We rent out pick-and-place robot cells by the week. Their grippers come back knocked and dusty, so we want one standard unit: a pneumatic parallel two-jaw gripper.

1. Quantity is 1,500 a year, at a purchase price of €190 or less.
2. Each jaw travels 8 mm, 16 mm in all. The jaws move together and centre the part. Both directions are powered, for outside and inside gripping.
3. Each jaw gives at least 125 N closing and 175 N opening, at 5 bar, over the whole travel, measured 20 mm in front of the housing.
4. It handles parts up to 0.8 kg at up to 180 cycles a minute.
5. It runs on filtered air at 1.5 to 7 bar. Both ports are M5 and on one face.
6. It works indoors and dry, at -5 to 60 °C, among cardboard dust.
7. At any jaw position it fits within 140 mm long, 72 mm along the jaws' travel and 42 mm thick. It weighs 850 g at most.
8. It fits our three brackets:
   - rear: two M6 screws on one diagonal of a 22 x 46 mm rectangle, two 4 mm dowels on the other;
   - one narrow side: two M6, 22 mm apart;
   - one broad side: two M6, 46 mm apart.
9. Our fingers bolt to each jaw with two M6 screws in line, 14 mm apart, from either side.
10. Our 6.25 mm round magnetic cylinder switches must fit and sense both end positions.
11. It lasts 5 million cycles before wearing parts are changed. Our bench changes seals and sliding parts with hand tools.
12. We expect a maker with CNC turning and milling, grinding and assembly, and the usual outside suppliers: foundries, moulders, extruders, sheet cutters, forgers, heat treaters, platers and standard-parts dealers.

**Design reasoning**

**What the forces ask for**

Opening is the hard direction: it needs 175 N a jaw, and the rod takes away piston area. Plain guides and seals may cost about 30%, so I aim for 250 N before friction at the worst point of the travel.

The structural case is closing at 7 bar with no friction. Held still, parts are easy: two jaws at 125 N with a friction of 0.1 hold 25 N, against 8 N for 0.8 kg. The other 17 N allows about 21 m/s² upwards; the buyer must say what the robots reach.

**Turning one piston into two jaws**

| Option | At the brief's limits | Verdict |
|---|---|---|
| A piston for each jaw, joined by racks and a pinion | 250 N at 5 bar needs 500 mm², so two bores over 25 mm | Two sets of seals and cut teeth; loses on price |
| Wedge on one piston, 1.5:1 | 363/2 / tan(33.7° + 5.7°) = 221 N, against 272 N without friction | Slides under full load for 5 million cycles |
| Bought compact cylinder behind a jaw head | A 32 mm standard one is wider than 42 mm | Doesn't fit |
| One piston, two bell-crank levers with rollers | 251 N at the worst point | Chosen |

If each inner arm stopped at the bore's axis, it would be 23.75 mm long against a 24 mm forward arm. Opening would give 363/2 x 23.75/24 = 180 N even when closed, and friction would take it below 175 N. So the arms cross: each reaches past the axis and is 37 mm long. Each fork drives the opposite jaw, so the jaws close as the rod extends. The shared piston keeps them centred.

**The bore between 25 and 40 mm**

The leverage is 37/24 = 1.54 closed and 1.38 fully open.

- 25 mm bore, 10 mm rod: 206 N / 2 x 1.38 = 142 N. Too weak.
- 40 mm: leaves 1 mm walls in 42 mm. No room.
- 32 mm: 402 N out and 363 N in at 5 bar. The body is 37 mm thick, with 2.5 mm walls.

| Axis | Needed | Given at 5 bar |
|---|---|---|
| Jaw, closing | 125 N | 278 N open to 310 N closed before friction; estimated 195 to 235 N after |
| Jaw, opening | 175 N | 251 N open to 280 N closed before friction; estimated 175 to 210 N after |

The piston travels 12.0 mm. At 180 cycles a minute its mean speed is 2 x 12 x 180/60 = 72 mm/s. Air then passes the 2.5 mm drillings at 804 x 72 / 4.9 = 12 m/s. Urethane bumpers end both strokes.

**Load path at 7 bar**

- The piston pushes with 563 N, so each drive roller takes 281 N and each jaw roller 281.5 x 37/24 = 434 N.
- The drive rollers run in grooves square to the rod, on opposite sides and ends of its head. They press only along the rod and don't twist it.
- A jaw roller on its fork is a line contact: 434 N over 4.1 mm at 3.25 mm radius, about 1,100 MPa. A drive roller in its groove sees more: 281 N over 2.2 mm, about 1,200 MPa. Rollers, forks and the rod's head must all be hard.
- Where the lever is scalloped to clear the guide sleeve, the fork's loaded prong is 2.2 mm thick. With 434 N at the roller's furthest position it bends at 434 x 3.1 / 4.4 mm³, about 300 MPa.

**Guides that survive knocks and dust**

Ball rails suit neither the price nor knocked fingers, so the jaws run on plain guides. A grip 20 mm ahead of the body and a roller 10.5 mm behind its face make a couple. It loads each guide sleeve with 434 x 30.5/22.5 = 588 N from each jaw. The two jaws press on opposite sides of a sleeve and move opposite ways, so the sleeve rolls for both.

Steel liners take side load and protect the aluminium cheeks. Total side play is 0.10 mm, or 0.02 to 0.18 mm over the tolerances. Pads on the two jaws bear on each other and resist sideways cocking.

**Pieces and how they are made**

| Piece | Material | Process | What it asks of the shape |
|---|---|---|---|
| Body | aluminium 6063-T6 | extruded, milled, anodised | switch grooves run full length |
| Jaw (2) | steel C45 | milled, plate induction-hardened, ground | 0.76 mm inside corners |
| Lever (2) | steel 16MnCr5 | milled, case-hardened, ground | drilled run-out at the fork's root |
| Liner (2) | spring steel | laser-cut | flat |
| Sleeves, rollers, axles (2 of each kind) | steel 100Cr6 | turned, hardened, ground | plain diameters, broken edges |
| Rod | stainless 420 | turned, milled, induction-hardened, ground | run-out behind the head |
| Piston | stainless 303 | turned | working diameters in one chucking |
| Magnet holder | aluminium 6061-T6 | turned | magnet seat and bore in one chucking |
| Rear cover | aluminium 6061-T6 | turned, anodised | round throughout, with the pulling thread on the axis |

The price settles the body. At 1,500 a year an extrusion die pays and puts both switch grooves in for nothing. A die-casting tool at, say, €30,000 would add €20 a unit in the first year, and the bore and slot would still need machining. It also settles that both jaws are one piece, turned round, and both levers another. The mass limit rules out a steel body.

**Bought parts, air and switches**

Bought: four 6 x 36 dowels, nine screws, a sintered bronze rod bush, an acetal wear ring, a ferrite magnet ring, two bumpers, NBR seals and a circlip. NBR suits -5 to 60 °C.

Both M5 ports are on the upper narrow face: the front one opens the jaws, the rear one closes them. The gripper has no cables. Switches slide into 6.5 mm round seats, 3 mm of wall away from the bore.

**Assembly and bench service**

1. From the rear, fit the rod seal and press in the bush. The rod enters from the front.
2. From the rear, fit bumper, holder, magnet and piston, then the piston screw at 2 N m.
3. Fit the cover and circlip.
4. Press the axles, with their rollers, into levers and jaws.
5. Slide in each lever and pin it.
6. Hang each liner on a guide pin that is only started through its cheek.
7. Nest the jaws, fit the sleeves and hold the jaws shut. With the piston at its front stop, slide them in.
8. Push the guide pins home and lock them. All nine screws get threadlocker.

The piston seal comes out from the rear with the jaws in place, but the piston has no pulling thread yet: one, or a hook for its screw hole, has to be worked out before release. Liners and sleeves come out after two pins. A plain cover would have to be blown out, and air at the rear port could throw it at the fitter, so the cover has a blind M4 pulling thread. Its 4.6 mm floor would leave only 0.7 mm of thread above the drill's run-out and a 1.2 mm bottom. A boss inside the circlip adds 3.3 mm, which makes 4 mm of thread, and ends 0.5 mm below the rear face. With the air bled, both hoses off and the circlip out, an M4 screw draws the cover.

**Check against the brief**

| Need | Verdict |
|---|---|
| 1 Price | Not costed; suppliers' quotes have to show €190 or less. The extrusion, the repeated jaw and lever, and the bought pins and seals serve it |
| 2 Travel, centring, both ways powered | Met: 8 mm a jaw |
| 3 Closing 125 N | To be tested; estimated at least 195 N |
| 3 Opening 175 N | To be tested; estimated 175 N fully open, so no margin there: if friction takes more than 30%, the levers need longer inner arms |
| 4 0.8 kg | To be tested, with the grip forces and at the robots' acceleration |
| 4 180 cycles a minute | To be tested |
| 5 Ports | Met: two M5 on the upper narrow face |
| 5 1.5 to 7 bar | To be tested; at 1.5 bar the weaker side gives 109 N against about 20 N of seal drag |
| 6 Temperature and dust | To be tested; the jaw slot is open to dust, and needs a cover if that jams the jaws |
| 7 Size | Met: 127 x 64 x 37 mm at any jaw position |
| 7 Mass | To be weighed; estimated 0.72 to 0.75 kg |
| 8, 9 Brackets and fingers | Met: rear, two M6 and two 4 mm dowel holes on the diagonals of 22 x 46 mm; narrow side, M6 22 mm apart; broad side, M6 46 mm apart; jaws, M6 right through, 14 mm apart |
| 10 Switches | They fit; sensing to be tested |
| 11 5 million cycles | To be tested |
| 11 Hand-tool service | Missed in part: the rod seal lies behind a pressed bush. A bush that slides in by hand needs a keeper, and the magnet holder stops 0.7 mm from the bore's floor, so the bush's seat, its keeper and the front stop have to be worked out together before release. The roller axles are pressed in too, so jaws and levers are stocked as spares with their rollers fitted. The piston still needs its pulling thread or hook |

There are two more weak spots. The grip is lost when the air is vented, so the instructions call for two kinds of valve in the cell. A 5/2 valve with two coils stays put when the current fails. A piloted check valve in each hose shuts when the air fails, and has a hand-operated bleed for the trapped air. Their holding time has to be tested. The wall outside the circlip groove is only 1.15 mm at the broad faces, though it lies behind the cover's seal and sees no air pressure. It does carry the cover's thrust through the circlip, 563 N at 7 bar, so its strength has to be calculated before release.

The model that follows still has the pressed bush.

design.py (build123d, millimetres) builds the pieces and their assembly, and ends with product, the parts list, where each made piece names the folder of its shop programs. Its other words: bodies: what moves as one, the first standing still; joins: how the copies of a body hold; joints: a tree, each at 0 in the pose drawn; flexible: thin and springy; stops: copies that meet at the end of a range; loops: pins that close a linkage; order: each copy with the way it comes from, and how far; show: about six seconds of the product at work; stands: false if it is held, hung or bolted down; mounted: what a wall, door or bench holds; along: threaded on before the wire is fixed; part_of: the larger machine; yearly: how many are made in a year; spec: the ratings, loads, sizes and flows of such a product; aside: pushed off its place meanwhile; drives: what moves each axis; tools: tool points with their payload; tolerances: datums, sizes and fits that matter, by piece.

FILE: design.py
"""Pneumatic two-jaw parallel gripper: 32 mm bore, double acting, 16 mm of travel.

The piston rod's grooved head turns two bell-crank levers, whose inner arms reach past the axis and carry rollers.
The fork of each lever takes a roller on the tail of the opposite jaw, so the jaws close as the rod extends, and stay centred.
Y runs along the bore from the body's front face, Z along the jaws' travel, X along the pins.
"""
from math import asin, atan2, cos, degrees, hypot, pi, radians, sin, tan

from build123d import *


# ---- Ratings
BORE = 32
JAW_STROKE = 8  # each jaw
OPENING = 6.4
RATED_BAR, MOST_BAR = 5, 7
OUTER_GRIP, INNER_GRIP = 125, 175
CYCLES = 180  # a minute, at most
GRIP_ARM = 20  # the grip is rated this far before the front face

# ---- Threads: tap drill, pitch, mouth of the countersink
THREADS = {4: (3.3, 0.7, 5), 5: (4.2, 0.8, 5.6), 6: (5, 1, 6.4)}
RUN_OUT = 3  # pitches of drilled hole under a blind thread
POINT = 140  # carbide drills

# ---- Body (heights count from the bore's axis)
BODY_L, BODY_H, BODY_T = 100, 64, 37
BODY_R, BODY_EDGE = 1, 0.5
JAW_SLOT_W, JAW_SLOT_L = 18.5, 29.5
LEVER_SLOT_W, LEVER_SLOT_L = 16, 50.3
GROOVE_W, GROOVE_R, GROOVE_LEDGE, GROOVE_NECK = 6.6, 0.8, 26.4, 5.6
SWITCH_D, SWITCH_Z = 6.5, 22.3  # seat for a 6.25 mm round cylinder switch
PIN_D, PIN_L, PIN_HOLE = 6, 36, 6.03  # DIN 6325 dowels, m6; the anodising takes 0.01 of the hole
PIN_LEAD = 0.3  # in both broad faces
GUIDE_Y, GUIDE_SPAN = 18.8, 22.5
PIVOT_Y, PIVOT_SPAN = 34.5, 47.5
SET_X, SET_M = 14.2, 4
SET_L, LONG_SET_L, SET_KEY, SET_KEY_L, SET_POINT = 4, 6, 2, 1.5, 0.45  # ISO 4026
SET_WELL_D, SET_WELL_MOUTH, SET_WELL_L = 4.6, 5.4, 9  # the guide pins' set screws lie at the foot of wells
PORT_X, OPEN_PORT_Y, CLOSE_PORT_Y = 9.3, 62.6, 88.4
PORT_M, PORT_THREAD = 5, 6  # M5 x 0.8 fittings
PORT_MOUTH = 6  # a small countersink: the fitting's gasket seals on the flat face round it
AIRWAY_D, AIRWAY_END = 2.5, 10.5
BORE_FLOOR = 61
ROD_HOLE = 10.4  # clear of the rod, which runs in the bush
ROD_SEAL_D, ROD_SEAL_Y, ROD_SEAL_ROOM = 14, 51.8, 3.2  # an open seat, which the bush closes
BUSH_D, BUSH_L, BUSH_BORE, BUSH_PRESS = 16, 8, 10.01, 0.03  # ISO 2795 bush in an H7 seat
SEAT_LEAD = 0.25  # of the seal's and the bush's seat
SEAT_D, SEAT_Y, LEAD_IN = 33, 94, 30  # the cover's seat starts in a cone that leads the seals of piston and cover into the bore
CLIP_GROOVE_D, CLIP_GROOVE_W, CLIP_Y = 34.7, 1.3, 96.1  # DIN 472, 33 x 1.2
MOUNT_M, MOUNT_THREAD, MOUNT_X, MOUNT_Z = 6, 9, 11, 23  # three mounting faces
UNDER_MOUNT_Y, SIDE_MOUNT_Y = 62, 76
DOWEL_D, DOWEL_L, DOWEL_DRILL, DOWEL_DRILL_L = 4.01, 4, 3.8, 5  # 4 H7 once anodised, for the host's dowels

# ---- Liner
LINER_T, LINER_L, LINER_H, LINER_R = 0.76, 29.2, 63.6, 1.5  # the slot's step stops it at the pins
LINER_FRONT = 0.2
LINER_LIMIT = 0.025  # plus or minus on the thickness: precision strip, EN 10140 class B
LINER_HOLE = 6.3

# ---- Jaw (the upper one, closed)
SIDE_PLAY, JAW_EDGE = 0.05, 0.3
ROOT_R = 0.76  # inside corners of the hardened pieces
FINGER_L, FINGER_IN, FINGER_OUT = 27, 14.5, 23
FINGER_M, FINGER_HOLE, FINGER_PITCH = 6, 5.7, 14
BLOCK_T, BLOCK_GAP = 4.5, 0.15
BLOCK_RELIEF = 0.6  # clears the other jaw's inside corner when the blocks meet
PLATE_T, PLATE_FRONT, PLATE_REAR, PLATE_TAIL = 5.5, 4.8, 22.3, 31.5
PLATE_WIDE, PLATE_RAMP = 26.5, 9  # the plate widens behind its slots
TRACK_PLAY, TRACK_OVER = 0.03, 0.8  # the tracks run on past the stroke and the bumper's give
TRACK_SHUT = 0.35  # their other ends centre the sleeves for the pins when the blocks meet
PAD_Y, PAD_L, PAD_R, PAD_PLAY = 24, 18, 1, 0.02  # the two jaws' pads slide on each other and take a sideways moment

# ---- Guide sleeve, rollers and axles
SLEEVE_D, SLEEVE_L, RUNNING_PLAY = 8, 16.8, 0.03
ROLLER_D, ROLLER_L, ROLLER_Y, ROLLER_Z = 6.5, 4.7, 10.5, 26.4
AXLE_SEAT_D, AXLE_PRESS, AXLE_SEAT_L = 3.5, 0.023, 5.3  # H6/r6, with the axle drawn at its upper limit
ROLLER_BORE, AXLE_FREE, AXLE_HEAD_D, AXLE_HEAD_L = 4.6, 4.9, 6, 0.8
DRIVE_ROLLER_L, DRIVE_FREE, DRIVE_SEAT_L, DRIVE_HEAD_D, DRIVE_HEAD_L = 2.6, 2.7, 3.4, 5.5, 0.5  # the short pair on each lever
SMALL_EDGE = 0.2

# ---- Lever (the upper one, closed, about its pivot)
ARM_W, ARM_L, ARM_TOP, ARM_UNDER = 5.6, 28.3, 7.9, 2.5
HUB_OUT, HUB_HALF, HUB_CORNER, LEVER_EDGE = 7.9, 5.5, 0.8, 0.3
HUB_UNDER, HUB_R = 6.5, 3.5
DRIVE_ARM, DRIVE_AHEAD = 37, 2.2  # from the pivot to the drive roller, inward and forward
CRANK_T, CRANK_KNEE, CRANK_EYE, CRANK_R = 3.6, 20, 4.3, 4  # the inner arm
FORK_PLAY, FORK_ROOT, FORK_RELIEF = 0.05, 0.8, 6.6  # the ground flanks run out into a drilled root, past the roller's travel
SCALLOP_GAP = 0.9  # between the arm and the guide sleeve when fully open

# ---- Rod (closed), piston and cover
ROD_D, ROD_PLAY = 10, 0.03
HEAD_D, HEAD_W, HEAD_WEB, HEAD_WALL = 30, 8.3, 1.8, 2.1
HEAD_FRONT = 1.8  # the thinner front wall stays clear of the jaws' plates when their blocks meet
NECK_D, NECK_L = 9.4, 2  # a half-round run-out for grinding the seal track
SPIGOT_D, SPIGOT_PLAY, SPIGOT_L = 6.5, 0.04, 7
SCREW_M, SCREW_L, SCREW_THREAD, SCREW_HOLE = 4, 10, 8, 4.5
SCREW_HEAD_D, SCREW_HEAD_L, SCREW_RIM, SCREW_CROWN_D = 7.6, 2.2, 0.3, 3.1  # ISO 7380
SCREW_KEY, SCREW_KEY_L, SCREW_EDGE = 2.5, 1.3, 0.4
SCREW_WELL_D, SCREW_WELL_L = 8, 1  # the rest of the head enters the rear bumper's bore
BUMPER_D, BUMPER_BORE, BUMPER_T, BUMPER_PROUD = 18, 9.5, 2.5, 0.8
HOLDER_D, HOLDER_FLANGE, HOLDER_GAP = 30, 2, 0.7
HOLDER_RECESS_D = 18.8  # takes the front bumper and the bush's end
MAGNET_D, MAGNET_BORE, MAGNET_T, MAGNET_PLAY = 31, 22, 4, 0.2
PISTON_D, PISTON_LAND, PISTON_BOSS_D, PISTON_SOCKET = 31.6, 1.2, 18, 5  # only the wear ring and the seal touch the bore
WEAR_D, WEAR_SEAT_D, WEAR_L, WEAR_SEAT_L, WEAR_SPLIT = 31.94, 28.9, 2.5, 2.6, 1.5
PISTON_CORD, PISTON_RING, PISTON_GROOVE_D, PISTON_GROOVE_W = 2.5, 27.5, 27.7, 3.2
GASKET_CORD, GASKET_SEAT_D, GASKET_SEAT_L = 1.5, 8.9, 2
ROD_SEAL_L, ROD_SEAL_HEEL, ROD_SEAL_LIP, ROD_SEAL_SQUEEZE = 2.8, 1.3, 0.6, 0.25
COVER_D, COVER_T, COVER_CORD, COVER_RING = 32.94, 6.3, 1.5, 29
COVER_NOSE_D, COVER_END_PLAY = 31.94, 0.2  # the nose seals in the bore, so its O-ring passes the circlip groove untouched
COVER_GROOVE_D, COVER_GROOVE_W, COVER_GROOVE_AT = 29.6, 2, 1.2
COVER_LIP_D, COVER_LIP_L = 17.2, 0.8  # the lip bites into the bumper's side and keeps it
COVER_BOSS_D, COVER_BOSS_L, COVER_PULL_M, COVER_PULL_THREAD = 10, 3.3, 4, 4  # a blind thread to pull the cover by; its boss stays inside the circlip and below the rear face
CLIP_T, CLIP_BACK, CLIP_LUG, CLIP_EYE, CLIP_GAP = 1.2, 3.3, 5.4, 2.5, 7  # DIN 472
TURNED_EDGE = 0.3
ROD_LEAD = 0.5

# ---- Sizes that follow
AXIS_Z, GUIDE_Z, PIVOT_Z = BODY_H / 2, GUIDE_SPAN / 2, PIVOT_SPAN / 2
PINS = [(y, side * z) for y, z in ((GUIDE_Y, GUIDE_Z), (PIVOT_Y, PIVOT_Z)) for side in (1, -1)]
PORTS = [(PORT_X, OPEN_PORT_Y), (-PORT_X, CLOSE_PORT_Y)]
JAW_W = JAW_SLOT_W - 2 * (LINER_T + SIDE_PLAY)
PLATE_IN = JAW_W / 2 - PLATE_T
PAD_Z = -JAW_STROKE / 2
FINGER_HOLES = [-FINGER_L + FINGER_HOLE + k * FINGER_PITCH for k in range(2)]
TRACK_W = SLEEVE_D + TRACK_PLAY
TRACK_L = JAW_STROKE + TRACK_OVER + TRACK_SHUT
TRACKS = [z + TRACK_SHUT - TRACK_L / 2 for z in (GUIDE_Z, -GUIDE_Z)]
ROLLER_ARM, ROLLER_RISE = PIVOT_Y - ROLLER_Y, ROLLER_Z - PIVOT_Z
FORK_W = ROLLER_D + FORK_PLAY
CRANK_L, CRANK_IN = DRIVE_ARM + CRANK_EYE, HUB_OUT - CRANK_T
BUSH_Y, LEAD_CONE = ROD_SEAL_Y + ROD_SEAL_ROOM, SEAT_LEAD / tan(radians(LEAD_IN))
SEAT_CONE = (SEAT_D - BORE) / 2 / tan(radians(LEAD_IN))
COVER_Y = CLIP_Y + CLIP_GROOVE_W - CLIP_T - COVER_T  # the air holds cover and circlip against the groove's rear flank
COVER_NOSE_L, COVER_FLANGE_AT = (SEAT_Y + COVER_END_PLAY - COVER_Y + (d - BORE) / 2 / tan(radians(LEAD_IN)) for d in (COVER_NOSE_D, COVER_D))
COVER_RECESS_L = BUMPER_T - BUMPER_PROUD
HEAD_L, HEAD_GROOVE_AT = HEAD_FRONT + FORK_W + HEAD_WALL, HEAD_FRONT + FORK_W / 2
ROD_TIP, ROD_SHOULDER = PIVOT_Y - DRIVE_AHEAD - HEAD_GROOVE_AT, BUSH_Y + BUSH_L + BUMPER_T
ROD_L = ROD_SHOULDER - ROD_TIP
HOLDER_Y, HOLDER_L = BORE_FLOOR + HOLDER_GAP, HOLDER_FLANGE + MAGNET_T + MAGNET_PLAY
HOLDER_RECESS_L = ROD_SHOULDER - HOLDER_Y
PISTON_Y = HOLDER_Y + HOLDER_L
PISTON_GROOVE_AT = WEAR_SEAT_L + PISTON_LAND
PISTON_SKIRT = PISTON_GROOVE_AT + PISTON_GROOVE_W + PISTON_LAND


def lever_angle(opening):
    """Degrees by which a lever has dipped when each jaw has opened so far."""
    drop = opening - ROLLER_RISE
    return degrees(atan2(drop, ROLLER_ARM) + asin(ROLLER_RISE / hypot(drop, ROLLER_ARM)))


def rod_travel(opening):
    """How far the rod has drawn back when each jaw has opened so far."""
    angle = radians(lever_angle(opening))
    return DRIVE_ARM * sin(angle) + DRIVE_AHEAD * (1 - cos(angle))


PISTON_STROKE = rod_travel(JAW_STROKE)
PISTON_L = round(COVER_Y - BUMPER_PROUD - PISTON_STROKE - PISTON_Y, 2)
SCALLOP_AT = tuple(Vector(GUIDE_Y - PIVOT_Y, GUIDE_Z - PIVOT_Z).rotate(Axis.Z, -lever_angle(JAW_STROKE)))[:2]
SCALLOP_R = SLEEVE_D / 2 + SCALLOP_GAP

# Outlines in (y, z), anticlockwise
JAW_OUTLINE = [
    (-FINGER_L, FINGER_OUT), (-FINGER_L, FINGER_IN), (0, FINGER_IN), (0, BLOCK_GAP), (PLATE_FRONT, BLOCK_GAP),
    (PLATE_FRONT, -PLATE_TAIL), (PLATE_REAR, -PLATE_TAIL), (PLATE_WIDE, -PLATE_TAIL + PLATE_RAMP),
    (PLATE_WIDE, FINGER_OUT - PLATE_RAMP), (PLATE_REAR, FINGER_OUT)]
JAW_ROOTS = [(0, FINGER_IN), (PLATE_FRONT, BLOCK_GAP)]
LEVER_ROOT = (-HUB_HALF, -ARM_UNDER)
CRANK_END = [(-DRIVE_AHEAD + side * CRANK_EYE, -CRANK_L) for side in (-1, 1)]
LEVER_OUTLINE = [
    (HUB_HALF, 0), (HUB_HALF, ARM_TOP - HUB_HALF + HUB_CORNER), (HUB_CORNER, ARM_TOP),
    (-ARM_L, ARM_TOP), (-ARM_L, -ARM_UNDER), LEVER_ROOT, (-HUB_HALF, -CRANK_KNEE), *CRANK_END]


# ---- Features that several pieces share
def drill_point(d):
    return d / 2 / tan(radians(POINT / 2))


def turned(profile):
    """A solid of revolution about Z, from its half section as (radius, z)."""
    with BuildPart() as solid:
        with BuildSketch(Plane.XZ):
            with BuildLine():
                Polyline(*profile, close=True)
            make_face()
        revolve(axis=Axis.Z)
    return solid.part


def stepped_hole(mouth, *steps):
    """A countersunk hole down from z = 0, as (diameter, depth) steps, that ends in the drill's point."""
    d, depth = steps[0][0], (mouth - steps[0][0]) / 2
    profile = [(0, 0), (mouth / 2, 0)]
    for d, end in steps:
        profile += [(d / 2, -depth), (d / 2, -end)]
        depth = end
    return turned(profile + [(0, -depth - drill_point(d))])


def tapped_hole(size, thread):
    core, pitch, mouth = THREADS[size]
    return stepped_hole(mouth, (size, thread), (core, thread + RUN_OUT * pitch))


def facing(origin, outward):
    return Plane(origin, z_dir=outward).location


def groove_section():
    """The switch groove in the upper narrow face, as (x, z)."""
    ledge = (GROOVE_W - GROOVE_NECK) / 2
    with BuildSketch() as section:
        with BuildLine():
            wall = Polyline((GROOVE_NECK / 2, SWITCH_Z), (GROOVE_NECK / 2, GROOVE_LEDGE - ledge), (GROOVE_W / 2, GROOVE_LEDGE), (GROOVE_W / 2, AXIS_Z - GROOVE_R))
            lip = RadiusArc(wall @ 1, (GROOVE_W / 2 + GROOVE_R, AXIS_Z), GROOVE_R)
            Polyline(lip @ 1, (0, AXIS_Z), (0, SWITCH_Z), wall @ 0)
        make_face()
        mirror(about=Plane.YZ)
        with Locations((0, SWITCH_Z)):
            Circle(SWITCH_D / 2)
    return section.sketch


# ---- Made pieces
def make_body():
    """Origin: the bore's axis at the front face."""
    sides = (1, -1)
    groove = groove_section()
    with BuildPart() as body:
        with BuildSketch(Plane.XZ):
            RectangleRounded(BODY_T, BODY_H, BODY_R)
        extrude(amount=-BODY_L)
        chamfer(body.edges().group_by(Axis.Y)[0] + body.edges().group_by(Axis.Y)[-1], BODY_EDGE)

        # the stepped slot between the cheeks, with its edges broken
        for width, length in ((JAW_SLOT_W, JAW_SLOT_L), (LEVER_SLOT_W, LEVER_SLOT_L)):
            Box(width, 2 * length, BODY_H, mode=Mode.SUBTRACT)
            for side in sides:
                with BuildSketch(Plane.XY.offset(side * (AXIS_Z - BODY_EDGE))):
                    Rectangle(width, 2 * length)
                with BuildSketch(Plane.XY.offset(side * AXIS_Z)):
                    Rectangle(width + 2 * BODY_EDGE, 2 * (length + BODY_EDGE))
                loft(ruled=True, mode=Mode.SUBTRACT)
        with BuildSketch():
            Trapezoid(JAW_SLOT_W + 2 * BODY_EDGE, BODY_EDGE, 45, align=(Align.CENTER, Align.MIN))
        extrude(amount=AXIS_Z, both=True, mode=Mode.SUBTRACT)

        # switch grooves
        with BuildSketch(Plane.XZ):
            add(groove)
            add(groove, rotation=180)
        extrude(amount=-BODY_L, mode=Mode.SUBTRACT)

        # rod hole, seats for the rod seal and the bush, bore, cover seat and circlip groove
        with BuildSketch():
            with BuildLine():
                Polyline(
                    (0, LEVER_SLOT_L), (ROD_HOLE / 2, LEVER_SLOT_L), (ROD_HOLE / 2, ROD_SEAL_Y), (ROD_SEAL_D / 2, ROD_SEAL_Y),
                    (ROD_SEAL_D / 2, BUSH_Y - LEAD_CONE), (ROD_SEAL_D / 2 + SEAT_LEAD, BUSH_Y), (BUSH_D / 2, BUSH_Y),
                    (BUSH_D / 2, BORE_FLOOR - LEAD_CONE), (BUSH_D / 2 + SEAT_LEAD, BORE_FLOOR),
                    (BORE / 2, BORE_FLOOR), (BORE / 2, SEAT_Y), (SEAT_D / 2, SEAT_Y + SEAT_CONE), (SEAT_D / 2, CLIP_Y),
                    (CLIP_GROOVE_D / 2, CLIP_Y), (CLIP_GROOVE_D / 2, CLIP_Y + CLIP_GROOVE_W), (SEAT_D / 2, CLIP_Y + CLIP_GROOVE_W),
                    (SEAT_D / 2, BODY_L - BODY_EDGE), (SEAT_D / 2 + BODY_EDGE, BODY_L), (0, BODY_L), close=True)
            make_face()
        revolve(axis=Axis.Y, mode=Mode.SUBTRACT)
        with Locations(facing((0, LEVER_SLOT_L, 0), (0, -1, 0))):
            CounterSinkHole(ROD_HOLE / 2, ROD_HOLE / 2 + TURNED_EDGE, 2 * TURNED_EDGE, 90)

        # four pins across the slot, each locked by a set screw in either cheek
        with Locations(*[facing((s * BODY_T / 2, y, z), (s, 0, 0)) for y, z in PINS for s in sides]):
            CounterSinkHole(PIN_HOLE / 2, PIN_HOLE / 2 + PIN_LEAD, BODY_T / 2, 90)
        with Locations(*[facing((a * SET_X, PIVOT_Y, b * AXIS_Z), (0, 0, b)) for a in sides for b in sides]):
            CounterSinkHole(SET_M / 2, THREADS[SET_M][2] / 2, AXIS_Z - PIVOT_Z, 90)
        with Locations(*[facing((a * SET_X, 0, b * GUIDE_Z), (0, -1, 0)) for a in sides for b in sides]):
            Hole(SET_M / 2, GUIDE_Y)
            add(stepped_hole(SET_WELL_MOUTH, (SET_WELL_D, SET_WELL_L)), mode=Mode.SUBTRACT)

        # air ports: the front one opens the jaws, the rear one closes them
        with Locations(*[(x, y, AXIS_Z) for x, y in PORTS]):
            CounterSinkHole(AIRWAY_D / 2, PORT_MOUTH / 2, AXIS_Z - AIRWAY_END, 90)
            add(tapped_hole(PORT_M, PORT_THREAD), mode=Mode.SUBTRACT)

        # mounting faces: rear, lower narrow face, far broad face
        with Locations(*[facing((s * MOUNT_X, BODY_L, s * MOUNT_Z), (0, 1, 0)) for s in sides],
                       *[facing((s * MOUNT_X, UNDER_MOUNT_Y, -AXIS_Z), (0, 0, -1)) for s in sides],
                       *[facing((-BODY_T / 2, SIDE_MOUNT_Y, s * MOUNT_Z), (-1, 0, 0)) for s in sides]):
            add(tapped_hole(MOUNT_M, MOUNT_THREAD), mode=Mode.SUBTRACT)
        with Locations(*[facing((-s * MOUNT_X, BODY_L, s * MOUNT_Z), (0, 1, 0)) for s in sides]):
            add(stepped_hole(DOWEL_D + 2 * TURNED_EDGE, (DOWEL_D, DOWEL_L), (DOWEL_DRILL, DOWEL_DRILL_L)), mode=Mode.SUBTRACT)
    return body.part


def make_jaw():
    """The upper jaw, closed; origin as the body's. The lower one is the same piece, turned about Y."""
    with BuildPart() as jaw:
        with BuildSketch(Plane.YZ) as outline:
            Polygon(*JAW_OUTLINE, align=None)
            fillet([outline.vertices().sort_by_distance((*root, 0))[0] for root in JAW_ROOTS], ROOT_R)
        extrude(amount=JAW_W / 2, both=True)
        ends = jaw.edges().group_by(Axis.X)
        chamfer(ends[0] + ends[-1] + jaw.edges().filter_by(Axis.X).group_by(Axis.Y)[0], JAW_EDGE)

        # behind the block only the plate is left: the levers and the other jaw's plate pass beside it
        with BuildSketch():
            with Locations((-PLATE_IN, BLOCK_T)):
                RectangleRounded(JAW_W, PLATE_WIDE, ROOT_R, align=Align.MIN)
        extrude(amount=PLATE_TAIL, both=True, mode=Mode.SUBTRACT)
        with BuildSketch(Plane.YZ.offset(-PLATE_IN / 2)):
            with Locations((BLOCK_T, BLOCK_GAP)):
                RegularPolygon(BLOCK_RELIEF, 4)
        extrude(amount=JAW_W, mode=Mode.SUBTRACT)

        # the pad on the plate's rear edge
        with BuildSketch(Plane.YZ.offset(-PLATE_IN)) as pad:
            with Locations((PAD_Y, PAD_Z)):
                Rectangle(PLATE_WIDE - PAD_Y, PAD_L, align=(Align.MIN, Align.CENTER))
            fillet(pad.vertices().group_by(Axis.X)[0], PAD_R)
        extrude(amount=PLATE_IN - PAD_PLAY)
        fillet([e for e in jaw.edges().filter_by_position(Axis.X, -PLATE_IN - PAD_PLAY, -PLATE_IN + PAD_PLAY)
                if e.center().Y >= PAD_Y - PAD_PLAY and abs(e.center().Z - PAD_Z) <= PAD_L / 2 + PAD_PLAY], ROOT_R)

        # tracks for the guide sleeves and the roller axle's seat
        with BuildSketch(Plane.YZ):
            with Locations(*[(GUIDE_Y, z) for z in TRACKS]):
                SlotCenterToCenter(TRACK_L, TRACK_W, rotation=90)
        extrude(amount=-JAW_W, mode=Mode.SUBTRACT)
        rims = jaw.edges(Select.LAST).group_by(Axis.X)[0]
        chamfer([e for e in rims if abs(e.center().Y - GUIDE_Y) < TRACK_W / 2 + SMALL_EDGE], JAW_EDGE)
        with Locations(facing((-PLATE_IN, ROLLER_Y, -ROLLER_Z), (1, 0, 0))):
            CounterSinkHole(AXLE_SEAT_D / 2, AXLE_SEAT_D / 2 + JAW_EDGE, PLATE_T, 90)

        # threads for the user's fingers
        with Locations(*[facing((0, y, z), (0, 0, way)) for y in FINGER_HOLES for z, way in ((FINGER_OUT, 1), (FINGER_IN, -1))]):
            CounterSinkHole(FINGER_M / 2, THREADS[FINGER_M][2] / 2, FINGER_OUT - FINGER_IN, 90)
    return jaw.part


def make_lever():
    """The upper lever, closed; origin on its pivot, in the middle of the slot."""
    with BuildPart() as lever:
        with BuildSketch(Plane.YZ.offset(-HUB_OUT)) as outline:
            Polygon(*LEVER_OUTLINE, align=None)
            fillet(outline.vertices().sort_by_distance((*LEVER_ROOT, 0))[0], HUB_R)
            fillet(outline.vertices().group_by(Axis.Y)[0], CRANK_R)
        extrude(amount=HUB_OUT + ARM_W / 2)
        chamfer(lever.edges().filter_by(Axis.Y).group_by(Axis.Z)[-1].sort_by(Axis.X)[-1], LEVER_EDGE)

        # the forward arm lies in the middle of the slot, the inner arm along the cheek
        with BuildSketch():
            with Locations((-ARM_W / 2, -HUB_HALF)):
                RectangleRounded(HUB_OUT, ARM_L, ROOT_R, align=Align.MAX)
        extrude(amount=ARM_TOP, both=True, mode=Mode.SUBTRACT)
        with BuildSketch(Plane.XZ):
            with Locations((-CRANK_IN, -HUB_UNDER)):
                RectangleRounded(2 * HUB_OUT, CRANK_L, ROOT_R, align=(Align.MIN, Align.MAX))
        extrude(amount=ARM_L, both=True, mode=Mode.SUBTRACT)

        # fork for the jaw's roller, scallop for the guide sleeve
        mouth, root = (-ARM_L, ROLLER_RISE), (-ROLLER_ARM + FORK_ROOT, ROLLER_RISE)
        with BuildSketch(Plane.YZ):
            with Locations(SCALLOP_AT):
                Circle(SCALLOP_R)
            SlotCenterPoint(mouth, root, FORK_W)
            with Locations(root):
                Circle(FORK_RELIEF / 2)
            with Locations(mouth):
                RegularPolygon(FORK_W / 2 + LEVER_EDGE, 4)  # lead-in
        extrude(amount=HUB_OUT, both=True, mode=Mode.SUBTRACT)

        # the drive axle's seat
        with Locations(facing((-CRANK_IN, -DRIVE_AHEAD, -DRIVE_ARM), (1, 0, 0))):
            CounterSinkHole(AXLE_SEAT_D / 2, AXLE_SEAT_D / 2 + LEVER_EDGE, CRANK_T, 90)

        bore = (PIN_D + RUNNING_PLAY) / 2
        with Locations(facing((ARM_W / 2, 0, 0), (1, 0, 0)), facing((-HUB_OUT, 0, 0), (-1, 0, 0))):
            CounterSinkHole(bore, bore + LEVER_EDGE, HUB_OUT, 90)
    return lever.part


def make_liner():
    """Flat, with its origin between the guide pins: x along the bore."""
    with BuildPart() as liner:
        with BuildSketch():
            with Locations((LINER_FRONT - GUIDE_Y, 0)):
                RectangleRounded(LINER_L, LINER_H, LINER_R, align=(Align.MIN, Align.CENTER))
            with GridLocations(0, 2 * GUIDE_Z, 1, 2):
                Circle(LINER_HOLE / 2, mode=Mode.SUBTRACT)
        extrude(amount=LINER_T)
    return liner.part


def ring(outer, bore, length, edge):
    with BuildPart() as tube:
        with BuildSketch():
            Circle(outer / 2)
            Circle(bore / 2, mode=Mode.SUBTRACT)
        extrude(amount=length)
        chamfer(tube.edges().filter_by(GeomType.CIRCLE), edge)
    return tube.part


def make_guide_sleeve():
    """Rolls on a guide pin, in the tracks of both jaws."""
    return ring(SLEEVE_D, PIN_D + RUNNING_PLAY, SLEEVE_L, TURNED_EDGE)


def make_roller():
    return ring(ROLLER_D, ROLLER_BORE, ROLLER_L, TURNED_EDGE)


def make_drive_roller():
    """Rolls in a groove of the rod's head."""
    return ring(ROLLER_D, ROLLER_BORE, DRIVE_ROLLER_L, SMALL_EDGE)


def headed_axle(free, seat, head_d, head_l):
    """The head's underside is at z = 0; the seat is pressed in up to the journal's shoulder, and the roller is captive."""
    with BuildPart() as axle:
        Cylinder((AXLE_SEAT_D + AXLE_PRESS) / 2, free + seat, align=(Align.CENTER, Align.CENTER, Align.MIN))
        chamfer(axle.edges().sort_by(Axis.Z)[-1], TURNED_EDGE)
        Cylinder((ROLLER_BORE - RUNNING_PLAY) / 2, free, align=(Align.CENTER, Align.CENTER, Align.MIN))
        Cylinder(head_d / 2, head_l, align=(Align.CENTER, Align.CENTER, Align.MAX))
        chamfer(axle.edges().sort_by(Axis.Z)[0], SMALL_EDGE)
    return axle.part


def make_roller_axle():
    return headed_axle(AXLE_FREE, AXLE_SEAT_L, AXLE_HEAD_D, AXLE_HEAD_L)


def make_drive_axle():
    return headed_axle(DRIVE_FREE, DRIVE_SEAT_L, DRIVE_HEAD_D, DRIVE_HEAD_L)


def make_rod():
    """From the head's front at z = 0 to the spigot."""
    r, head, spigot, end = (ROD_D - ROD_PLAY) / 2, HEAD_D / 2, (SPIGOT_D - SPIGOT_PLAY) / 2, ROD_L + SPIGOT_L
    cone, neck = ROD_LEAD / tan(radians(LEAD_IN)), (NECK_D + NECK_L) / 2
    with BuildPart() as rod:
        add(turned([
            (0, 0), (head - TURNED_EDGE, 0), (head, TURNED_EDGE),
            (head, HEAD_FRONT - ROD_LEAD), (head - ROD_LEAD, HEAD_FRONT),  # lead-in for the drive rollers
            (head - ROD_LEAD, HEAD_L - HEAD_WALL), (head, HEAD_L - HEAD_WALL + ROD_LEAD),
            (head, HEAD_L - TURNED_EDGE), (head - TURNED_EDGE, HEAD_L), (neck, HEAD_L), (neck, HEAD_L + NECK_L / 2), (r, HEAD_L + NECK_L / 2),
            (r, ROD_L - cone), (r - ROD_LEAD, ROD_L), (spigot, ROD_L), (spigot, end - cone), (spigot - ROD_LEAD, end), (0, end)]))
        with Locations((0, 0, HEAD_L + NECK_L / 2)):
            Torus(neck, NECK_L / 2, mode=Mode.SUBTRACT)

        # two flats, which lie between the levers' inner arms and keep the rod from turning
        with BuildSketch(Plane.XZ):
            with GridLocations(HEAD_W + HEAD_D, 0, 2, 1):
                RectangleRounded(HEAD_D, 2 * (HEAD_L + NECK_L), ROOT_R)
        extrude(amount=HEAD_D, both=True, mode=Mode.SUBTRACT)

        # a groove in each flat, square to the axis: the rollers press along the rod only, and neither twist it nor push it aside
        with BuildSketch(Plane.XZ):
            with Locations((0, HEAD_GROOVE_AT)), GridLocations(HEAD_WEB + HEAD_W, 0, 2, 1):
                RectangleRounded(HEAD_W, FORK_W, ROOT_R)
        extrude(amount=HEAD_D, both=True, mode=Mode.SUBTRACT)

        with Locations((0, 0, end)):
            add(tapped_hole(SCREW_M, SCREW_THREAD), mode=Mode.SUBTRACT)
    return rod.part


def make_magnet_holder():
    """Its front face is at z = 0; the recess's floor carries the bumper and sits on the rod's shoulder."""
    with BuildPart() as holder:
        Cylinder(HOLDER_D / 2, HOLDER_FLANGE, align=(Align.CENTER, Align.CENTER, Align.MIN))
        Cylinder((MAGNET_BORE - MAGNET_PLAY) / 2, HOLDER_L, align=(Align.CENTER, Align.CENTER, Align.MIN))
        with Locations(facing((0, 0, 0), (0, 0, -1))):
            CounterBoreHole(SPIGOT_D / 2, HOLDER_RECESS_D / 2, HOLDER_RECESS_L)
        rims = holder.edges().filter_by(GeomType.CIRCLE).group_by(Axis.Z)
        chamfer(rims[0] + rims[-2].sort_by(SortBy.RADIUS)[:1] + rims[-1].sort_by(SortBy.RADIUS)[-1:], TURNED_EDGE)
    return holder.part


def make_piston():
    """Its front face is at z = 0; the magnet closes the wear ring's seat."""
    with BuildPart() as piston:
        with BuildSketch(Plane.XY.offset(WEAR_SEAT_L)):
            Circle(PISTON_D / 2)
        extrude(amount=PISTON_SKIRT - WEAR_SEAT_L)
        Cylinder(WEAR_SEAT_D / 2, WEAR_SEAT_L, align=(Align.CENTER, Align.CENTER, Align.MIN))
        Cylinder(PISTON_BOSS_D / 2, PISTON_L, align=(Align.CENTER, Align.CENTER, Align.MIN))
        rims = piston.edges().filter_by(GeomType.CIRCLE)
        chamfer(rims.group_by(SortBy.RADIUS)[-1] + rims.group_by(Axis.Z)[0] + rims.group_by(Axis.Z)[-1], TURNED_EDGE)
        with BuildSketch(Plane.XY.offset(PISTON_GROOVE_AT)):
            Circle(BORE / 2)
            Circle(PISTON_GROOVE_D / 2, mode=Mode.SUBTRACT)
        extrude(amount=PISTON_GROOVE_W, mode=Mode.SUBTRACT)
        with Locations((0, 0, PISTON_L)):
            CounterBoreHole(SCREW_HOLE / 2, SCREW_WELL_D / 2, SCREW_WELL_L)
        with Locations(facing((0, 0, 0), (0, 0, -1))):
            CounterBoreHole(SPIGOT_D / 2, GASKET_SEAT_D / 2, GASKET_SEAT_L, PISTON_SOCKET)
        chamfer(piston.edges().filter_by(GeomType.CIRCLE).group_by(Axis.Z)[0].sort_by(SortBy.RADIUS)[0], TURNED_EDGE)
    return piston.part


def make_rear_cover():
    """Its inner face is at z = 0; the cone behind its nose stops it in the body's."""
    r, nose, groove = COVER_D / 2, COVER_NOSE_D / 2, COVER_GROOVE_D / 2
    boss, end = COVER_BOSS_D / 2, COVER_T + COVER_BOSS_L
    with BuildPart() as cover:
        add(turned([
            (0, 0), (nose - TURNED_EDGE, 0), (nose, TURNED_EDGE), (nose, COVER_GROOVE_AT), (groove, COVER_GROOVE_AT),
            (groove, COVER_GROOVE_AT + COVER_GROOVE_W), (nose, COVER_GROOVE_AT + COVER_GROOVE_W), (nose, COVER_NOSE_L),
            (r, COVER_FLANGE_AT), (r, COVER_T - SMALL_EDGE), (r - SMALL_EDGE, COVER_T),
            (boss, COVER_T), (boss, end - SMALL_EDGE), (boss - SMALL_EDGE, end), (0, end)]))
        Cylinder(COVER_LIP_D / 2, COVER_LIP_L, align=(Align.CENTER, Align.CENTER, Align.MIN), mode=Mode.SUBTRACT)
        with BuildSketch(Plane.XY.offset(COVER_LIP_L)):
            Circle(BUMPER_D / 2)
        extrude(amount=COVER_RECESS_L - COVER_LIP_L, mode=Mode.SUBTRACT)
        chamfer(cover.edges().filter_by(GeomType.CIRCLE).group_by(Axis.Z)[0].sort_by(SortBy.RADIUS)[0], TURNED_EDGE)
        with Locations((0, 0, end)):
            add(tapped_hole(COVER_PULL_M, COVER_PULL_THREAD), mode=Mode.SUBTRACT)
    return cover.part


# ---- Bought pieces
def dowel(d, length):
    # the tapered and the domed end are plain chamfers
    with BuildPart() as pin:
        Cylinder(d / 2, length)
        chamfer(pin.edges().filter_by(GeomType.CIRCLE), TURNED_EDGE)
    return pin.part


def grub_screw(length):
    with BuildPart() as screw:
        Cylinder(SET_M / 2, length, align=(Align.CENTER, Align.CENTER, Align.MAX))
        chamfer(screw.edges().sort_by(Axis.Z)[0], SET_POINT)
        with BuildSketch():
            RegularPolygon(SET_KEY / 2, 6, major_radius=False)
        extrude(amount=-SET_KEY_L, mode=Mode.SUBTRACT)
    return screw.part


def o_ring(bore, cord):
    with BuildPart() as seal:
        Torus((bore + cord) / 2, cord / 2)
    return seal.part


def make_guide_pin():
    return dowel(PIN_D, PIN_L)


def make_pivot_pin():
    return dowel(PIN_D, PIN_L)


def make_set_screw():
    return grub_screw(SET_L)


def make_long_set_screw():
    return grub_screw(LONG_SET_L)


def make_piston_screw():
    with BuildPart() as screw:
        with BuildSketch(Plane.XZ):
            with BuildLine():
                dome = RadiusArc((SCREW_CROWN_D / 2, SCREW_HEAD_L), (SCREW_HEAD_D / 2, SCREW_RIM), SCREW_HEAD_D / 2)
                Polyline(dome @ 1, (SCREW_HEAD_D / 2, 0), (0, 0), (0, SCREW_HEAD_L), dome @ 0)
            make_face()
        revolve(axis=Axis.Z)
        Cylinder(SCREW_M / 2, SCREW_L, align=(Align.CENTER, Align.CENTER, Align.MAX))
        chamfer(screw.edges().sort_by(Axis.Z)[0], SCREW_EDGE)
        with BuildSketch(Plane.XY.offset(SCREW_HEAD_L)):
            RegularPolygon(SCREW_KEY / 2, 6, major_radius=False)
        extrude(amount=-SCREW_KEY_L, mode=Mode.SUBTRACT)
    return screw.part


def make_rod_bush():
    return ring(BUSH_D + BUSH_PRESS, BUSH_BORE, BUSH_L, TURNED_EDGE)


def make_wear_ring():
    with BuildPart() as band:
        add(ring(WEAR_D, WEAR_SEAT_D, WEAR_L, SMALL_EDGE))
        Box(WEAR_SPLIT, WEAR_D, WEAR_L, align=(Align.CENTER, Align.MIN, Align.MIN), mode=Mode.SUBTRACT)
    return band.part


def make_magnet_ring():
    return ring(MAGNET_D, MAGNET_BORE, MAGNET_T, SMALL_EDGE)


def make_bumper():
    return ring(BUMPER_D, BUMPER_BORE, BUMPER_T, SMALL_EDGE)


def make_piston_seal():
    return o_ring(PISTON_RING, PISTON_CORD)


def make_piston_gasket():
    return o_ring(SPIGOT_D, GASKET_CORD)


def make_cover_seal():
    return o_ring(COVER_RING, COVER_CORD)


def make_rod_seal():
    """A U-cup with its heel at z = 0; its lips face the pressure and are drawn free."""
    inner, outer = ROD_D / 2, ROD_SEAL_D / 2
    lip_in, lip_out = inner - ROD_SEAL_SQUEEZE, outer + ROD_SEAL_SQUEEZE
    return turned([
        (inner, 0), (outer, 0), (outer, ROD_SEAL_HEEL), (lip_out, ROD_SEAL_L), (lip_out - ROD_SEAL_LIP, ROD_SEAL_L),
        ((inner + outer) / 2, ROD_SEAL_HEEL), (lip_in + ROD_SEAL_LIP, ROD_SEAL_L), (lip_in, ROD_SEAL_L), (inner, ROD_SEAL_HEEL)])


def make_circlip():
    """As it sits in its groove."""
    r, taper = CLIP_GROOVE_D / 2, CLIP_BACK / 4
    eye_x = CLIP_GAP / 2 + CLIP_EYE
    eye_y = ((r - CLIP_LUG / 2) ** 2 - eye_x ** 2) ** 0.5
    with BuildPart() as clip:
        with BuildSketch():
            Circle(r)
            with Locations((0, taper)):
                Circle(r - CLIP_BACK + taper, mode=Mode.SUBTRACT)
            with Locations((0, r)):
                Rectangle(2 * eye_x, r, mode=Mode.SUBTRACT)
            with Locations((eye_x, eye_y), (-eye_x, eye_y)):
                Circle((CLIP_LUG - SMALL_EDGE) / 2)
                Circle(CLIP_EYE / 2, mode=Mode.SUBTRACT)
        extrude(amount=CLIP_T)
    return clip.part


# ---- Where the pieces stand
TILT, BACK = lever_angle(OPENING), rod_travel(OPENING)
UPPER = Pos(0, 0, AXIS_Z)
LOWER = UPPER * Rot(0, 180, 0)
HALVES = (UPPER, LOWER)
ALONG_X, ALONG_Y = Rot(0, 90, 0), Rot(-90, 0, 0)
JAW_PLACE = Pos(0, 0, OPENING)
LEVER_PLACE = Pos(0, PIVOT_Y, PIVOT_Z) * Rot(TILT, 0, 0)
DRIVE_PLACE = LEVER_PLACE * Pos(DRIVE_FREE - CRANK_IN, -DRIVE_AHEAD, -DRIVE_ARM) * Rot(0, -90, 0)


def on_axis(y):
    return UPPER * Pos(0, y, 0) * ALONG_Y

if __name__ == "__main__":
    jaw, lever, liner, bumper = make_jaw(), make_lever(), make_liner(), make_bumper()
    sleeve, roller, axle = make_guide_sleeve(), make_roller(), make_roller_axle()
    drive_roller, drive_axle = make_drive_roller(), make_drive_axle()
    guide_pin, pivot_pin = make_guide_pin(), make_pivot_pin()
    set_screw, long_set_screw = make_set_screw(), make_long_set_screw()
    axle_place = JAW_PLACE * Pos(AXLE_FREE - PLATE_IN, ROLLER_Y, -ROLLER_Z) * Rot(0, -90, 0)
    assembly = Compound(children=[
        UPPER * make_body(),  # Body-1
        *[half * JAW_PLACE * jaw for half in HALVES],  # Jaw
        *[half * axle_place * axle for half in HALVES],  # Roller axle
        *[half * axle_place * Pos(0, 0, (AXLE_FREE - ROLLER_L) / 2) * roller for half in HALVES],  # Roller
        *[half * LEVER_PLACE * lever for half in HALVES],  # Lever
        *[half * DRIVE_PLACE * drive_axle for half in HALVES],  # Drive axle
        *[half * DRIVE_PLACE * Pos(0, 0, (DRIVE_FREE - DRIVE_ROLLER_L) / 2) * drive_roller for half in HALVES],  # Drive roller
        *[half * Pos(-JAW_SLOT_W / 2, GUIDE_Y, 0) * Plane.YZ.location * liner for half in HALVES],  # Liner
        *[half * Pos(-SLEEVE_L / 2, GUIDE_Y, GUIDE_Z) * ALONG_X * sleeve for half in HALVES],  # Guide sleeve
        *[half * Pos(0, GUIDE_Y, GUIDE_Z) * ALONG_X * guide_pin for half in HALVES],  # Guide pin
        *[half * Pos(0, PIVOT_Y, PIVOT_Z) * ALONG_X * pivot_pin for half in HALVES],  # Pivot pin
        *[half * Pos(x, GUIDE_Y - PIN_D / 2 - LONG_SET_L, GUIDE_Z) * Rot(90, 0, 0) * long_set_screw for half in HALVES for x in (SET_X, -SET_X)],  # Long set screw
        *[half * Pos(x, PIVOT_Y, PIVOT_Z + PIN_D / 2 + SET_L) * set_screw for half in HALVES for x in (SET_X, -SET_X)],  # Set screw
        on_axis(ROD_TIP + BACK) * make_rod(),  # Rod-1
        on_axis(ROD_SEAL_Y) * make_rod_seal(),  # Rod seal-1
        on_axis(BUSH_Y) * make_rod_bush(),  # Rod bush-1
        on_axis(ROD_SHOULDER - BUMPER_T + BACK) * bumper,  # Bumper-1
        on_axis(HOLDER_Y + BACK) * make_magnet_holder(),  # Magnet holder-1
        on_axis(HOLDER_Y + HOLDER_FLANGE + BACK) * make_magnet_ring(),  # Magnet ring-1
        on_axis(PISTON_Y + WEAR_SEAT_L - WEAR_L + BACK) * make_wear_ring(),  # Wear ring-1
        on_axis(PISTON_Y + BACK) * make_piston(),  # Piston-1
        on_axis(PISTON_Y + GASKET_SEAT_L / 2 + BACK) * make_piston_gasket(),  # Piston gasket-1
        on_axis(PISTON_Y + PISTON_GROOVE_AT + PISTON_GROOVE_W / 2 + BACK) * make_piston_seal(),  # Piston seal-1
        on_axis(PISTON_Y + PISTON_L - SCREW_WELL_L + BACK) * make_piston_screw(),  # Piston screw-1
        on_axis(COVER_Y - BUMPER_PROUD) * bumper,  # Bumper-2
        on_axis(COVER_Y) * make_rear_cover(),  # Rear cover-1
        on_axis(COVER_Y + COVER_GROOVE_AT + COVER_GROOVE_W / 2) * make_cover_seal(),  # Cover seal-1
        on_axis(COVER_Y + COVER_T) * make_circlip(),  # Circlip-1
    ])

X, Y, Z = [1, 0, 0], [0, 1, 0], [0, 0, 1]
FRONT, DOWN, FAR = [0, -1, 0], [0, 0, -1], [-1, 0, 0]
PUSH_PER_BAR, PULL_PER_BAR = 0.1 * pi * BORE ** 2 / 4, 0.1 * pi * (BORE ** 2 - ROD_D ** 2) / 4  # newtons
MOST_GRIP = round(MOST_BAR * PUSH_PER_BAR / 2 * DRIVE_ARM / ROLLER_ARM)  # closing at the highest pressure, before friction
JAW_RANGE = [-OPENING, JAW_STROKE - OPENING]
LEVER_RANGE = [-TILT, lever_angle(JAW_STROKE) - TILT]
PISTON_RANGE = [-BACK, PISTON_STROKE - BACK]
SINE, COSINE = sin(radians(TILT)), cos(radians(TILT))


def up_down(y, z):
    """A point of the upper half, and its twin in the lower."""
    return [0, y, AXIS_Z + z], [0, y, AXIS_Z - z]


PIVOTS, GUIDES, ROLLERS = up_down(PIVOT_Y, PIVOT_Z), up_down(GUIDE_Y, GUIDE_Z), up_down(ROLLER_Y, ROLLER_Z - OPENING)
DRIVE_ROLLERS = up_down(DRIVE_PLACE.position.Y, DRIVE_PLACE.position.Z)
PIN_STARTED = (PIN_L + JAW_W) / 2 + 2 * SIDE_PLAY  # so far short of its place, a guide pin stands in one liner and clears the jaws

# Supply: filtered air at 1.5 to 7 bar from the host's two-coil 5/2 valve, which is also the stop circuit, through a piloted
# check valve with a hand bleed in each hose. The gripper has no electrics:
# cylinder switches are sold apart, and slide into the grooves over the magnet ring.
product = {
    "name": "Pneumatic two-jaw parallel gripper, 32 mm bore",
    "yearly": 1500,
    "pieces": {
        "Body": {"folder": "body", "material": "aluminium 6063-T6", "finish": "anodised aluminium"},
        "Jaw": {"folder": "jaw", "material": "steel C45", "finish": "blackened steel"},
        "Lever": {"folder": "lever", "material": "case-hardening steel 16MnCr5", "finish": "blackened steel"},
        "Liner": {"folder": "liner", "material": "spring steel", "finish": "blackened steel"},
        "Guide sleeve": {"folder": "guide_sleeve", "material": "bearing steel 100Cr6", "finish": "steel"},
        "Roller": {"folder": "roller", "material": "bearing steel 100Cr6", "finish": "steel"},
        "Roller axle": {"folder": "roller_axle", "material": "bearing steel 100Cr6", "finish": "steel"},
        "Drive roller": {"folder": "drive_roller", "material": "bearing steel 100Cr6", "finish": "steel"},
        "Drive axle": {"folder": "drive_axle", "material": "bearing steel 100Cr6", "finish": "steel"},
        "Rod": {"folder": "rod", "material": "stainless steel 420", "finish": "stainless steel"},
        "Piston": {"folder": "piston", "material": "stainless steel 303", "finish": "stainless steel"},
        "Magnet holder": {"folder": "magnet_holder", "material": "aluminium 6061-T6", "finish": "aluminium"},
        "Rear cover": {"folder": "rear_cover", "material": "aluminium 6061-T6", "finish": "anodised aluminium"},
        "Guide pin": {"bought": "hardened dowel pin DIN 6325 6x36", "material": "hardened steel", "finish": "steel", "grams": 8},
        "Pivot pin": {"bought": "hardened dowel pin DIN 6325 6x36", "material": "hardened steel", "finish": "steel", "grams": 8},
        "Rod bush": {"bought": "oil-filled sintered bronze bush ISO 2795 10 x 16 x 8", "material": "sintered bronze", "finish": "bronze", "grams": 6.5},
        "Wear ring": {"bought": "split acetal piston guide ring 32 x 28.9 x 2.5", "material": "acetal (POM)", "finish": "white plastic", "grams": 0.5},
        # all nine screws go in with medium threadlocker, which is not listed as a join; the piston screw takes 2 N m
        "Set screw": {"bought": "ISO4026 M4x4", "finish": "blackened steel"},
        "Long set screw": {"bought": "ISO4026 M4x6", "finish": "blackened steel"},
        "Piston screw": {"bought": "ISO7380 M4x10", "finish": "blackened steel"},
        "Magnet ring": {"bought": "bonded ferrite ring magnet 31 x 22 x 4, axially magnetised", "material": "bonded ferrite", "finish": "dark brown plastic", "grams": 5.5},
        "Bumper": {"bought": "urethane cushion washer 18 x 9.5 x 2.5", "material": "TPU", "finish": "#d8c890 rubber", "grams": 0.55},
        "Rod seal": {"bought": "NBR U-cup rod seal 10 x 14 x 2.8", "material": "rubber NBR", "finish": "black rubber", "grams": 0.3},
        "Piston seal": {"bought": "ORING 27.5x2.5", "material": "rubber NBR", "finish": "black rubber"},
        "Piston gasket": {"bought": "ORING 6.5x1.5", "material": "rubber NBR", "finish": "black rubber"},
        "Cover seal": {"bought": "ORING 29x1.5", "material": "rubber NBR", "finish": "black rubber"},
        "Circlip": {"bought": "internal circlip DIN 472 33 x 1.2", "material": "spring steel", "finish": "blackened steel", "grams": 2.2, "flexible": True},
    },
    # slot, liners and jaw width set the jaws' side play; the piston's seal slides in the bore
    "tolerances": {
        "Body": {"general": "ISO 2768-mK", "datums": [[-JAW_SLOT_W / 2, GUIDE_Y, 0], [BORE / 2, PISTON_Y, 0], [SET_X, GUIDE_Y + PIN_HOLE / 2, GUIDE_Z]],
                 "features": [{"at": [JAW_SLOT_W / 2, GUIDE_Y, 0], "place": 0.02}, {"at": [BORE / 2, PISTON_Y, 0], "size": "H9", "ra": 0.4}]},
        "Jaw": {"general": "ISO 2768-mK", "datums": [[-JAW_W / 2, BLOCK_T / 2, FINGER_IN], [-PLATE_IN - PLATE_T / 2, ROLLER_Y + AXLE_SEAT_D / 2, -ROLLER_Z], [0, 0, FINGER_OUT]],
                "features": [{"at": [JAW_W / 2, BLOCK_T / 2, FINGER_IN], "place": 0.01}]},
        "Liner": {"general": "ISO 2768-mK", "datums": [[0, 0, 0]], "features": [{"at": [0, 0, LINER_T], "place": LINER_LIMIT}]},
    },
    # rollers and guide sleeves turn freely on their axles and pins, but are counted with the bodies that carry them
    "bodies": {
        "frame": ["Body-1"],
        "piston": ["Rod-1", "Bumper-1", "Magnet holder-1", "Magnet ring-1", "Wear ring-1", "Piston-1", "Piston gasket-1", "Piston seal-1", "Piston screw-1"],
        "upper lever": ["Lever-1", "Drive axle-1", "Drive roller-1"],
        "lower lever": ["Lever-2", "Drive axle-2", "Drive roller-2"],
        "upper jaw": ["Jaw-1", "Roller axle-1", "Roller-1"],
        "lower jaw": ["Jaw-2", "Roller axle-2", "Roller-2"],
    },
    "joins": [
        ["Roller axle-1", "Jaw-1", "press"], ["Roller axle-2", "Jaw-2", "press"],
        ["Drive axle-1", "Lever-1", "press"], ["Drive axle-2", "Lever-2", "press"], ["Rod bush-1", "Body-1", "press"],
        ["Bumper-1", "Rod-1", "press"], ["Bumper-2", "Rear cover-1", "press"],  # stretched over the rod; squeezed in behind the cover's lip
        ["Circlip-1", "Body-1", "snap"],
    ],
    "joints": [
        {"name": "piston", "type": "slide", "on": "frame", "moves": "piston", "at": [0, PISTON_Y + BACK, AXIS_Z], "axis": Y, "range": PISTON_RANGE},
        {"name": "upper lever", "type": "hinge", "on": "frame", "moves": "upper lever", "at": PIVOTS[0], "axis": X, "range": LEVER_RANGE},
        {"name": "lower lever", "type": "hinge", "on": "frame", "moves": "lower lever", "at": PIVOTS[1], "axis": FAR, "range": LEVER_RANGE},
        {"name": "upper jaw", "type": "slide", "on": "frame", "moves": "upper jaw", "at": GUIDES[0], "axis": Z, "range": JAW_RANGE},
        {"name": "lower jaw", "type": "slide", "on": "frame", "moves": "lower jaw", "at": GUIDES[1], "axis": DOWN, "range": JAW_RANGE},
    ],
    "loops": [
        {"between": ["piston", "upper lever"], "type": "slot", "at": DRIVE_ROLLERS[0], "axis": X, "along": Z},
        {"between": ["piston", "lower lever"], "type": "slot", "at": DRIVE_ROLLERS[1], "axis": X, "along": Z},
        {"between": ["upper lever", "lower jaw"], "type": "slot", "at": ROLLERS[0], "axis": X, "along": [0, COSINE, SINE]},
        {"between": ["lower lever", "upper jaw"], "type": "slot", "at": ROLLERS[1], "axis": X, "along": [0, COSINE, -SINE]},
    ],
    "stops": [
        {"joint": "piston", "at": PISTON_RANGE[0], "between": ["Bumper-1", "Rod bush-1"]},  # with nothing gripped, it gives until the jaws' blocks meet
        {"joint": "piston", "at": PISTON_RANGE[1], "between": ["Piston-1", "Bumper-2"]},
    ],
    # the forces are those of closing, before friction; opening has 90% of them, and the speed is a stroke's mean
    "drives": [{"joint": "piston", "by": ["Body-1", "Piston-1"], "rated": round(RATED_BAR * PUSH_PER_BAR), "peak": round(MOST_BAR * PUSH_PER_BAR), "speed": round(2 * PISTON_STROKE * CYCLES / 60)}],
    "tools": [{"on": "Jaw-1", "at": [0, -GRIP_ARM, AXIS_Z + FINGER_IN + OPENING], "payload_kg": 0.8}],
    "order": [
        {"put": ["Body-1"]},
        # the cylinder: the seal goes straight into its seat, lips to the rear, and the bush is pressed onto its shoulder behind it
        {"put": ["Rod seal-1"], "from": Y, "travel": 50},
        {"put": ["Rod bush-1"], "from": Y, "travel": 50},
        {"put": ["Rod-1"], "from": FRONT, "travel": 85},
        {"put": ["Bumper-1"], "from": Y, "travel": 40},
        {"put": ["Magnet holder-1"], "from": Y, "travel": 40},
        {"put": ["Magnet ring-1"], "from": Y, "travel": 35},
        {"group": "piston", "steps": [
            {"put": ["Piston-1"]},
            {"put": ["Piston seal-1"], "from": Y, "travel": 12},
            {"put": ["Wear ring-1"], "from": FRONT, "travel": 5},
            {"put": ["Piston gasket-1"], "from": FRONT, "travel": 5}]},
        {"put": ["@piston"], "from": Y, "travel": 30},
        {"put": ["Piston screw-1"], "from": Y, "travel": 35},  # the rod is held by its head's flats, in the empty slot
        {"group": "cover", "steps": [{"put": ["Rear cover-1"]}, {"put": ["Cover seal-1"], "from": FRONT, "travel": 6}, {"put": ["Bumper-2"], "from": FRONT, "travel": 5}]},
        {"put": ["@cover"], "from": Y, "travel": 15},
        {"put": ["Circlip-1"], "from": Y, "travel": 8},
        # each lever is held by its forward arm; the cheek and the head's groove lead it in, and it is pinned before it is let go
        {"group": "upper drive roller", "steps": [{"put": ["Drive axle-1"]}, {"put": ["Drive roller-1"], "from": FAR, "travel": 8}]},
        {"group": "lower drive roller", "steps": [{"put": ["Drive axle-2"]}, {"put": ["Drive roller-2"], "from": X, "travel": 8}]},
        {"group": "upper lever", "steps": [{"put": ["Lever-1"]}, {"put": ["@upper drive roller"], "from": X, "travel": 15}]},
        {"group": "lower lever", "steps": [{"put": ["Lever-2"]}, {"put": ["@lower drive roller"], "from": FAR, "travel": 15}]},
        {"put": ["@upper lever"], "from": Z, "travel": 55},
        {"put": ["Pivot pin-1"], "from": FAR, "travel": 40},
        {"put": ["Set screw-1", "Set screw-2"], "from": Z, "travel": 10},
        {"put": ["@lower lever"], "from": DOWN, "travel": 55},
        {"put": ["Pivot pin-2"], "from": FAR, "travel": 40},
        {"put": ["Set screw-3", "Set screw-4"], "from": DOWN, "travel": 10},
        # each liner, greased, goes against the slot's step, and is hung on a guide pin that is only started through its own cheek
        {"put": ["Liner-1"], "from": FRONT, "travel": 35},
        {"put": ["Guide pin-1"], "from": FAR, "travel": 40},
        {"put": ["Liner-2"], "from": FRONT, "travel": 35, "aside": {"Guide pin-1": [-PIN_STARTED, 0, 0]}},
        {"put": ["Guide pin-2"], "from": X, "travel": 40},
        # one gripper holds the two jaws shut by their fingers, and the tracks' ends then centre the sleeves
        {"group": "upper roller", "steps": [{"put": ["Roller axle-1"]}, {"put": ["Roller-1"], "from": FAR, "travel": 12}]},
        {"group": "lower roller", "steps": [{"put": ["Roller axle-2"]}, {"put": ["Roller-2"], "from": X, "travel": 12}]},
        {"group": "upper jaw", "steps": [{"put": ["Jaw-1"]}, {"put": ["@upper roller"], "from": X, "travel": 20}]},
        {"group": "lower jaw", "steps": [{"put": ["Jaw-2"]}, {"put": ["@lower roller"], "from": FAR, "travel": 20}]},
        {"group": "jaws", "steps": [
            {"put": ["@upper jaw"]},
            {"put": ["@lower jaw"], "from": X, "travel": 25},
            {"put": ["Guide sleeve-1", "Guide sleeve-2"], "from": X, "travel": 25}]},
        # with the piston at its front stop both forks lie level: the jaws slide in until flush with the front, and the guide pins are pushed home
        {"put": ["@jaws"], "from": FRONT, "travel": 35, "aside": {"Guide pin-1": [-PIN_STARTED, 0, 0], "Guide pin-2": [PIN_STARTED, 0, 0]}},
        {"put": [f"Long set screw-{k}" for k in (1, 2, 3, 4)], "from": FRONT, "travel": 20},
    ],
    "show": [
        {"move": {"piston": PISTON_RANGE[1]}, "seconds": 0.6},
        {"move": {"piston": PISTON_RANGE[0]}, "seconds": 1.4},
        {"move": {"piston": PISTON_RANGE[1]}, "seconds": 1.4},
        {"move": {"piston": PISTON_RANGE[0]}, "seconds": 0.8},
        {"move": {"piston": PISTON_RANGE[1]}, "seconds": 0.8},
        {"move": {"piston": 0}, "seconds": 0.6},
    ],
    "spec": {
        "size": [BODY_T, BODY_L + FINGER_L, BODY_H],
        "grams": 720,
        "mates": [["Body-1", "M5"], ["Body-1", "M6"], ["Jaw-1", "M6"], ["Rear cover-1", "M4"]],
        # each jaw has half of the piston's force: the full bore's for the outer grip, the rod side's for the inner
        "work": [{"drive": "piston", "by": "fluid", "out": out, "travel": JAW_STROKE, "newtons": grip, "rated": round(RATED_BAR * per_bar / 2)}
                 for grip, per_bar in ((OUTER_GRIP, PUSH_PER_BAR), (INNER_GRIP, PULL_PER_BAR)) for out in ("upper jaw", "lower jaw")],
        "loads": [
            {"in": "Body-1", "bar": MOST_BAR},
            {"on": "Jaw-1", "newtons": MOST_GRIP, "way": Z, "at": [0, -GRIP_ARM, AXIS_Z + FINGER_IN + OPENING]},
            {"on": "Jaw-2", "newtons": MOST_GRIP, "way": DOWN, "at": [0, -GRIP_ARM, AXIS_Z - FINGER_IN - OPENING]},
        ],
        "flows": [
            {"of": "air", "bar": MOST_BAR, "in": [PORT_X, OPEN_PORT_Y, BODY_H - 2], "out": [PORT_X, OPEN_PORT_Y, AXIS_Z + 9], "bore": AIRWAY_D},
            {"of": "air", "bar": MOST_BAR, "in": [-PORT_X, CLOSE_PORT_Y, BODY_H - 2], "out": [-PORT_X, CLOSE_PORT_Y, AXIS_Z + 9], "bore": AIRWAY_D},
        ],
    },
    "stands": False,
    "mounted": ["Body-1"],
    "part_of": "pick-and-place robot",
}
